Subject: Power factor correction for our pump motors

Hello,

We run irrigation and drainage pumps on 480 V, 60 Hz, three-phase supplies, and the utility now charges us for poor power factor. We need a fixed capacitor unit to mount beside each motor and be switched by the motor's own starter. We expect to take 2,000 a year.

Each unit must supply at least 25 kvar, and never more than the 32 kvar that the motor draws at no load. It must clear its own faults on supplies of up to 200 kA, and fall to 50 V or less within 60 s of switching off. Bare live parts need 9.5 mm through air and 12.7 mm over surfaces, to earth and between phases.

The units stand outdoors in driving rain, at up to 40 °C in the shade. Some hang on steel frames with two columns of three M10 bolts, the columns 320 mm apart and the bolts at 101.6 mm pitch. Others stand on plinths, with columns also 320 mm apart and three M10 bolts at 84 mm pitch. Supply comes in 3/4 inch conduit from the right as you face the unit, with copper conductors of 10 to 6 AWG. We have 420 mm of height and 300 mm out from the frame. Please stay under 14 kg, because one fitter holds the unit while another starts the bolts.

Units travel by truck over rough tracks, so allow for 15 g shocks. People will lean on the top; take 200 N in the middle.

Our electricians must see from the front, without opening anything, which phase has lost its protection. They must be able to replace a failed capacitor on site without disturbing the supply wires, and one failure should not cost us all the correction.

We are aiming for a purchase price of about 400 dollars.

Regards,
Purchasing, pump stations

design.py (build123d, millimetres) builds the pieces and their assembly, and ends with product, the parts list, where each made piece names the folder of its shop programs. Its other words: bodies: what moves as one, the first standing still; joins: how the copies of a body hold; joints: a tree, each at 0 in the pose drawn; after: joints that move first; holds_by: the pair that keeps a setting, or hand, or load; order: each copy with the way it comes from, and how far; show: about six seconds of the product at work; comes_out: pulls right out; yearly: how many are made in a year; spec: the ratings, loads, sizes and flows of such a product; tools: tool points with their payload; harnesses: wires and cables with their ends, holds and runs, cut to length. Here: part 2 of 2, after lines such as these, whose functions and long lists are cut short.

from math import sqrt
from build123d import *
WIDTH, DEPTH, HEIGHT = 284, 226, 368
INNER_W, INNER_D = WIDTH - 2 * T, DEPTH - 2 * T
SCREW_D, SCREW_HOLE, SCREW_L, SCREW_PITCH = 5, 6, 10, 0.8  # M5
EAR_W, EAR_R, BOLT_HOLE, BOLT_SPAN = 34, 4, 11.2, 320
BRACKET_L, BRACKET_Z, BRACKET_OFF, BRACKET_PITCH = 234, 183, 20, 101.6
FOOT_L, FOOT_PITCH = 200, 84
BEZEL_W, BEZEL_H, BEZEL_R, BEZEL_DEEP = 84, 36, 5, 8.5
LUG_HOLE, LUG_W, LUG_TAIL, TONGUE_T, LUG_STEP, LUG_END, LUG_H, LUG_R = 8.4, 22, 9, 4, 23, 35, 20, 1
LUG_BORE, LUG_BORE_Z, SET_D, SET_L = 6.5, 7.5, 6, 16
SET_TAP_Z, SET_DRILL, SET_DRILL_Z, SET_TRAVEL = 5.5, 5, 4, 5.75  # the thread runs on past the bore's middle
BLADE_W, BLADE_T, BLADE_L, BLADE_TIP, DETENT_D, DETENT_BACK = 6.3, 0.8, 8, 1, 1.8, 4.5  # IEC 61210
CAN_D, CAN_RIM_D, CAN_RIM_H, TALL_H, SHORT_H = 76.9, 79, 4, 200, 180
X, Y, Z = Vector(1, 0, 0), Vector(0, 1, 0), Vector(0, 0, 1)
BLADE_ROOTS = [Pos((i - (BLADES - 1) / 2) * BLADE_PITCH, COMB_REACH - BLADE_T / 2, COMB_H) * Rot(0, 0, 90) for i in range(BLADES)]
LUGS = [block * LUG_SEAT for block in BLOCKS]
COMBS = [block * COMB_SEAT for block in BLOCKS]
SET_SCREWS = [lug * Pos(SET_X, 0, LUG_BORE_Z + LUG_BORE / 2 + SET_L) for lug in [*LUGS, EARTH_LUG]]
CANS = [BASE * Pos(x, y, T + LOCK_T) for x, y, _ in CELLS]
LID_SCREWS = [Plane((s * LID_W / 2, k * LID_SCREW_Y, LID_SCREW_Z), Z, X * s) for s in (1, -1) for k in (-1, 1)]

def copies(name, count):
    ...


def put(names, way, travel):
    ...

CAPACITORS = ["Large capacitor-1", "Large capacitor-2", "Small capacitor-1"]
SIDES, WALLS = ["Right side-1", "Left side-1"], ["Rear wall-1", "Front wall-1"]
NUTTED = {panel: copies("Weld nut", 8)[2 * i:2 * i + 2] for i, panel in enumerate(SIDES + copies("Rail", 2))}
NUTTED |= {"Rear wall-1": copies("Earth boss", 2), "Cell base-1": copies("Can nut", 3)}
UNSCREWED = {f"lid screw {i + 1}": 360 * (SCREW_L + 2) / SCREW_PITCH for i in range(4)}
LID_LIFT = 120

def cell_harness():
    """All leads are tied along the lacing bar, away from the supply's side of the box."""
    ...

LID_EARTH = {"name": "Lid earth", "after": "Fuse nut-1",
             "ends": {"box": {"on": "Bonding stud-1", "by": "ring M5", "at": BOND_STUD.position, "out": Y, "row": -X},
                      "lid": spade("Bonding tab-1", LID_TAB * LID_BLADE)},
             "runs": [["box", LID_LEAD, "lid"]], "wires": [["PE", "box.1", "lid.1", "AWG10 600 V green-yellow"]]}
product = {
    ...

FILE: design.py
    "joints": [
        *[{"name": name, "type": "screw", "on": "box", "moves": name, "at": at.origin, "axis": at.z_dir, "pitch": SCREW_PITCH,
           "range": [0, out], "comes_out": True} for (name, out), at in zip(UNSCREWED.items(), LID_SCREWS)],
        # Once its skirt is clear of the walls the lid is free in the hand
        {"name": "lid", "type": "slide", "on": "box", "moves": "lid", "at": [0, 0, HEIGHT], "axis": Z, "range": [0, LID_LIFT],
         "after": UNSCREWED, "comes_out": True, "holds_by": "hand"},
        *[{"name": f"set screw {i + 1}", "type": "screw", "on": "box", "moves": f"set screw {i + 1}", "at": at.position, "axis": -Y,
           "pitch": 1, "range": [0, SET_TRAVEL * 360]} for i, at in enumerate(SET_SCREWS)],
    ],
    "harnesses": [cell_harness(), LID_EARTH],
    "order": [
        {"put": ["Rear wall-1"]},
        put(copies("Stud", 6), -Y, 20),
        put(NUTTED["Rear wall-1"], Y, 20),
        {"group": "base", "steps": [{"put": ["Cell base-1"]}, put(NUTTED["Cell base-1"], -Z, 30)]},
        put(["@base"], Z, 30),
        {"group": "right rail", "steps": [{"put": ["Rail-1"]}, put(NUTTED["Rail-1"], -Z, 30)]},
        {"group": "left rail", "steps": [{"put": ["Rail-2"]}, put(NUTTED["Rail-2"], -Z, 30)]},
        {"group": "right", "steps": [{"put": ["Right side-1"]}, put([*NUTTED["Right side-1"], "Bonding stud-1"], -X, 20)]},
        {"group": "left", "steps": [{"put": ["Left side-1"]}, put(NUTTED["Left side-1"], X, 20)]},
        put(["@right rail"], Y, 240),
        put(["@left rail"], Y, 240),
        put(["Front wall-1"], Y, 30),
        put(["@right"], X, 20),
        put(["@left"], -X, 20),  # the welded box is then powder coated, threads and earth faces masked
        {"group": "retainer", "steps": [
            {"put": ["Lacing bar-1"]}, put(["Flange nut-7", "Flange nut-8"], -Z, 30), put(["Cell retainer-1"], -Z, 30),
            put(["Flange nut-9", "Flange nut-10"], -Z, 30), put(copies("Grommet", 3), Z, 10)]},
        put(["@retainer"], Z, 220),
        # Each can is screwed home by its body, with a strap wrench; its three poles are alike, so it may stop at any angle
        *[{"group": f"cell {i + 1}", "steps": [
            {"put": [can]}, put([f"Lock washer-{i + 1}"], -Z, 20), put(copies("Discharge resistor", 9)[3 * i:3 * i + 3], Z, 20)]} for i, can in enumerate(CAPACITORS)],
        *[put([f"@cell {i}"], Z, HEIGHT) for i in (3, 2, 1)],
        put(copies("Retainer screw", 4), Z, 220),
        *[put([f"Lamp-{i}", f"Lamp lens-{i}"], Y, 40) for i in (1, 2, 3)],
        *[put([name], Y, 20) for name in ("Window seal-1", "Window-1", "Bezel-1")],
        *[put(copies(name, 2), -Y, 20) for name in ("Sealing washer", "Bezel screw")],
        put(["Earth lug-1"], Y, 20),
        put(["Earth screw-1", "Short earth screw-1", "Set screw-4"], Y, 25),
        *[{"group": f"block {i}", "steps": [
            {"put": copies("Insert", 9)[3 * i - 3:3 * i]}, put([f"Fuse block-{i}"], -Y, 20), put([f"Line bolt-{i}", f"Load bolt-{i}"], Y, 20),
            put([f"Load terminal-{i}"], Y, 25), put(copies("Terminal screw", 6)[2 * i - 2:2 * i], Y, 20)]} for i in (1, 2, 3)],
        *[{"put": [f"@block {i}"], "path": [Y * 15, Z * 170]} for i in (3, 2, 1)],
        put(copies("Flange nut", 6), Y, 40),
        *[put(copies(name, 3), Y, 25) for name in ("Terminal lug", "Set screw")],
        put(copies("Lug screw", 3), Y, 20),  # through the lamp leads' rings
        *[{"put": [f"Fuse-{i}"], "path": [Y * 20, Z * 170]} for i in (3, 2, 1)],
        *[put(copies(name, 6), Y, 18) for name in ("Conical washer", "Fuse nut")],
        put(["Bonding nut-1"], -X, 20),
        put(["Tag plate-1", "Tag plate-2", "Rating label-1"], Y, 20),
        {"group": "lid", "steps": [
            {"put": ["Lid-1"]}, *[put([name], -Z, 20) for name in ("Bonding tab-1", "Lid gasket-1")], put(["Warning label-1"], Z, 10)]},
        put(["@lid"], Z, 30),
        put(["Lid screw-1", "Lid screw-2"], X, 20),
        put(["Lid screw-3", "Lid screw-4"], -X, 20),
    ],
    "show": [{"light": True, "seconds": 1.5}, {"light": False, "seconds": 0.5}, {"move": UNSCREWED, "seconds": 1.5}, {"move": {"lid": LID_LIFT}, "seconds": 2.5}],
    "spec": {"volts": 480, "amps": 33, "hz": 60, "ka": 200, "watts_lost": 18, "cooling": "AN", "ip": 24, "grams": 12200,
             "size": [INNER_W + 2 * EAR_W, DEPTH + BRACKET_OFF + BEZEL_DEEP, HEIGHT],
             "loads": [{"on": "Load terminal-1", "newtons": 80, "way": Y, "at": (COMBS[0] * BLADE_ROOTS[0] * Pos(0, 0, BLADE_L)).position},  # pulling off a receptacle
                       {"on": "Terminal lug-1", "newtons": 100, "way": -X, "at": (LUGS[0] * Pos(LUG_END, 0, LUG_BORE_Z)).position},  # IEC 60947-1 pull on 6 AWG
                       *[{"on": CAPACITORS[0], "newtons": 160, "way": way, "at": (CANS[0] * Pos(0, 0, TALL_H / 2)).position} for way in (X, -Z)],  # 15 g in transport
                       {"on": "Lid-1", "newtons": 200, "way": -Z, "at": [0, 0, HEIGHT]}],  # a leaning hand
             "swap": {"pull": Z, "grip": "Large capacitor-1", "release": "pull its three receptacles, unscrew the can", "live": False, "tools": True},
             "mates": [["Terminal lug-1", "lug M8"], ["Load terminal-1", "lug M8"], ["Large capacitor-1", "stud M12"],
                       ["Line bolt-1", "stud M8"], ["Load bolt-1", "stud M8"],
                       *[[side, f"holes {pitch}"] for side in SIDES for pitch in (BRACKET_PITCH, FOOT_PITCH)]]},
}
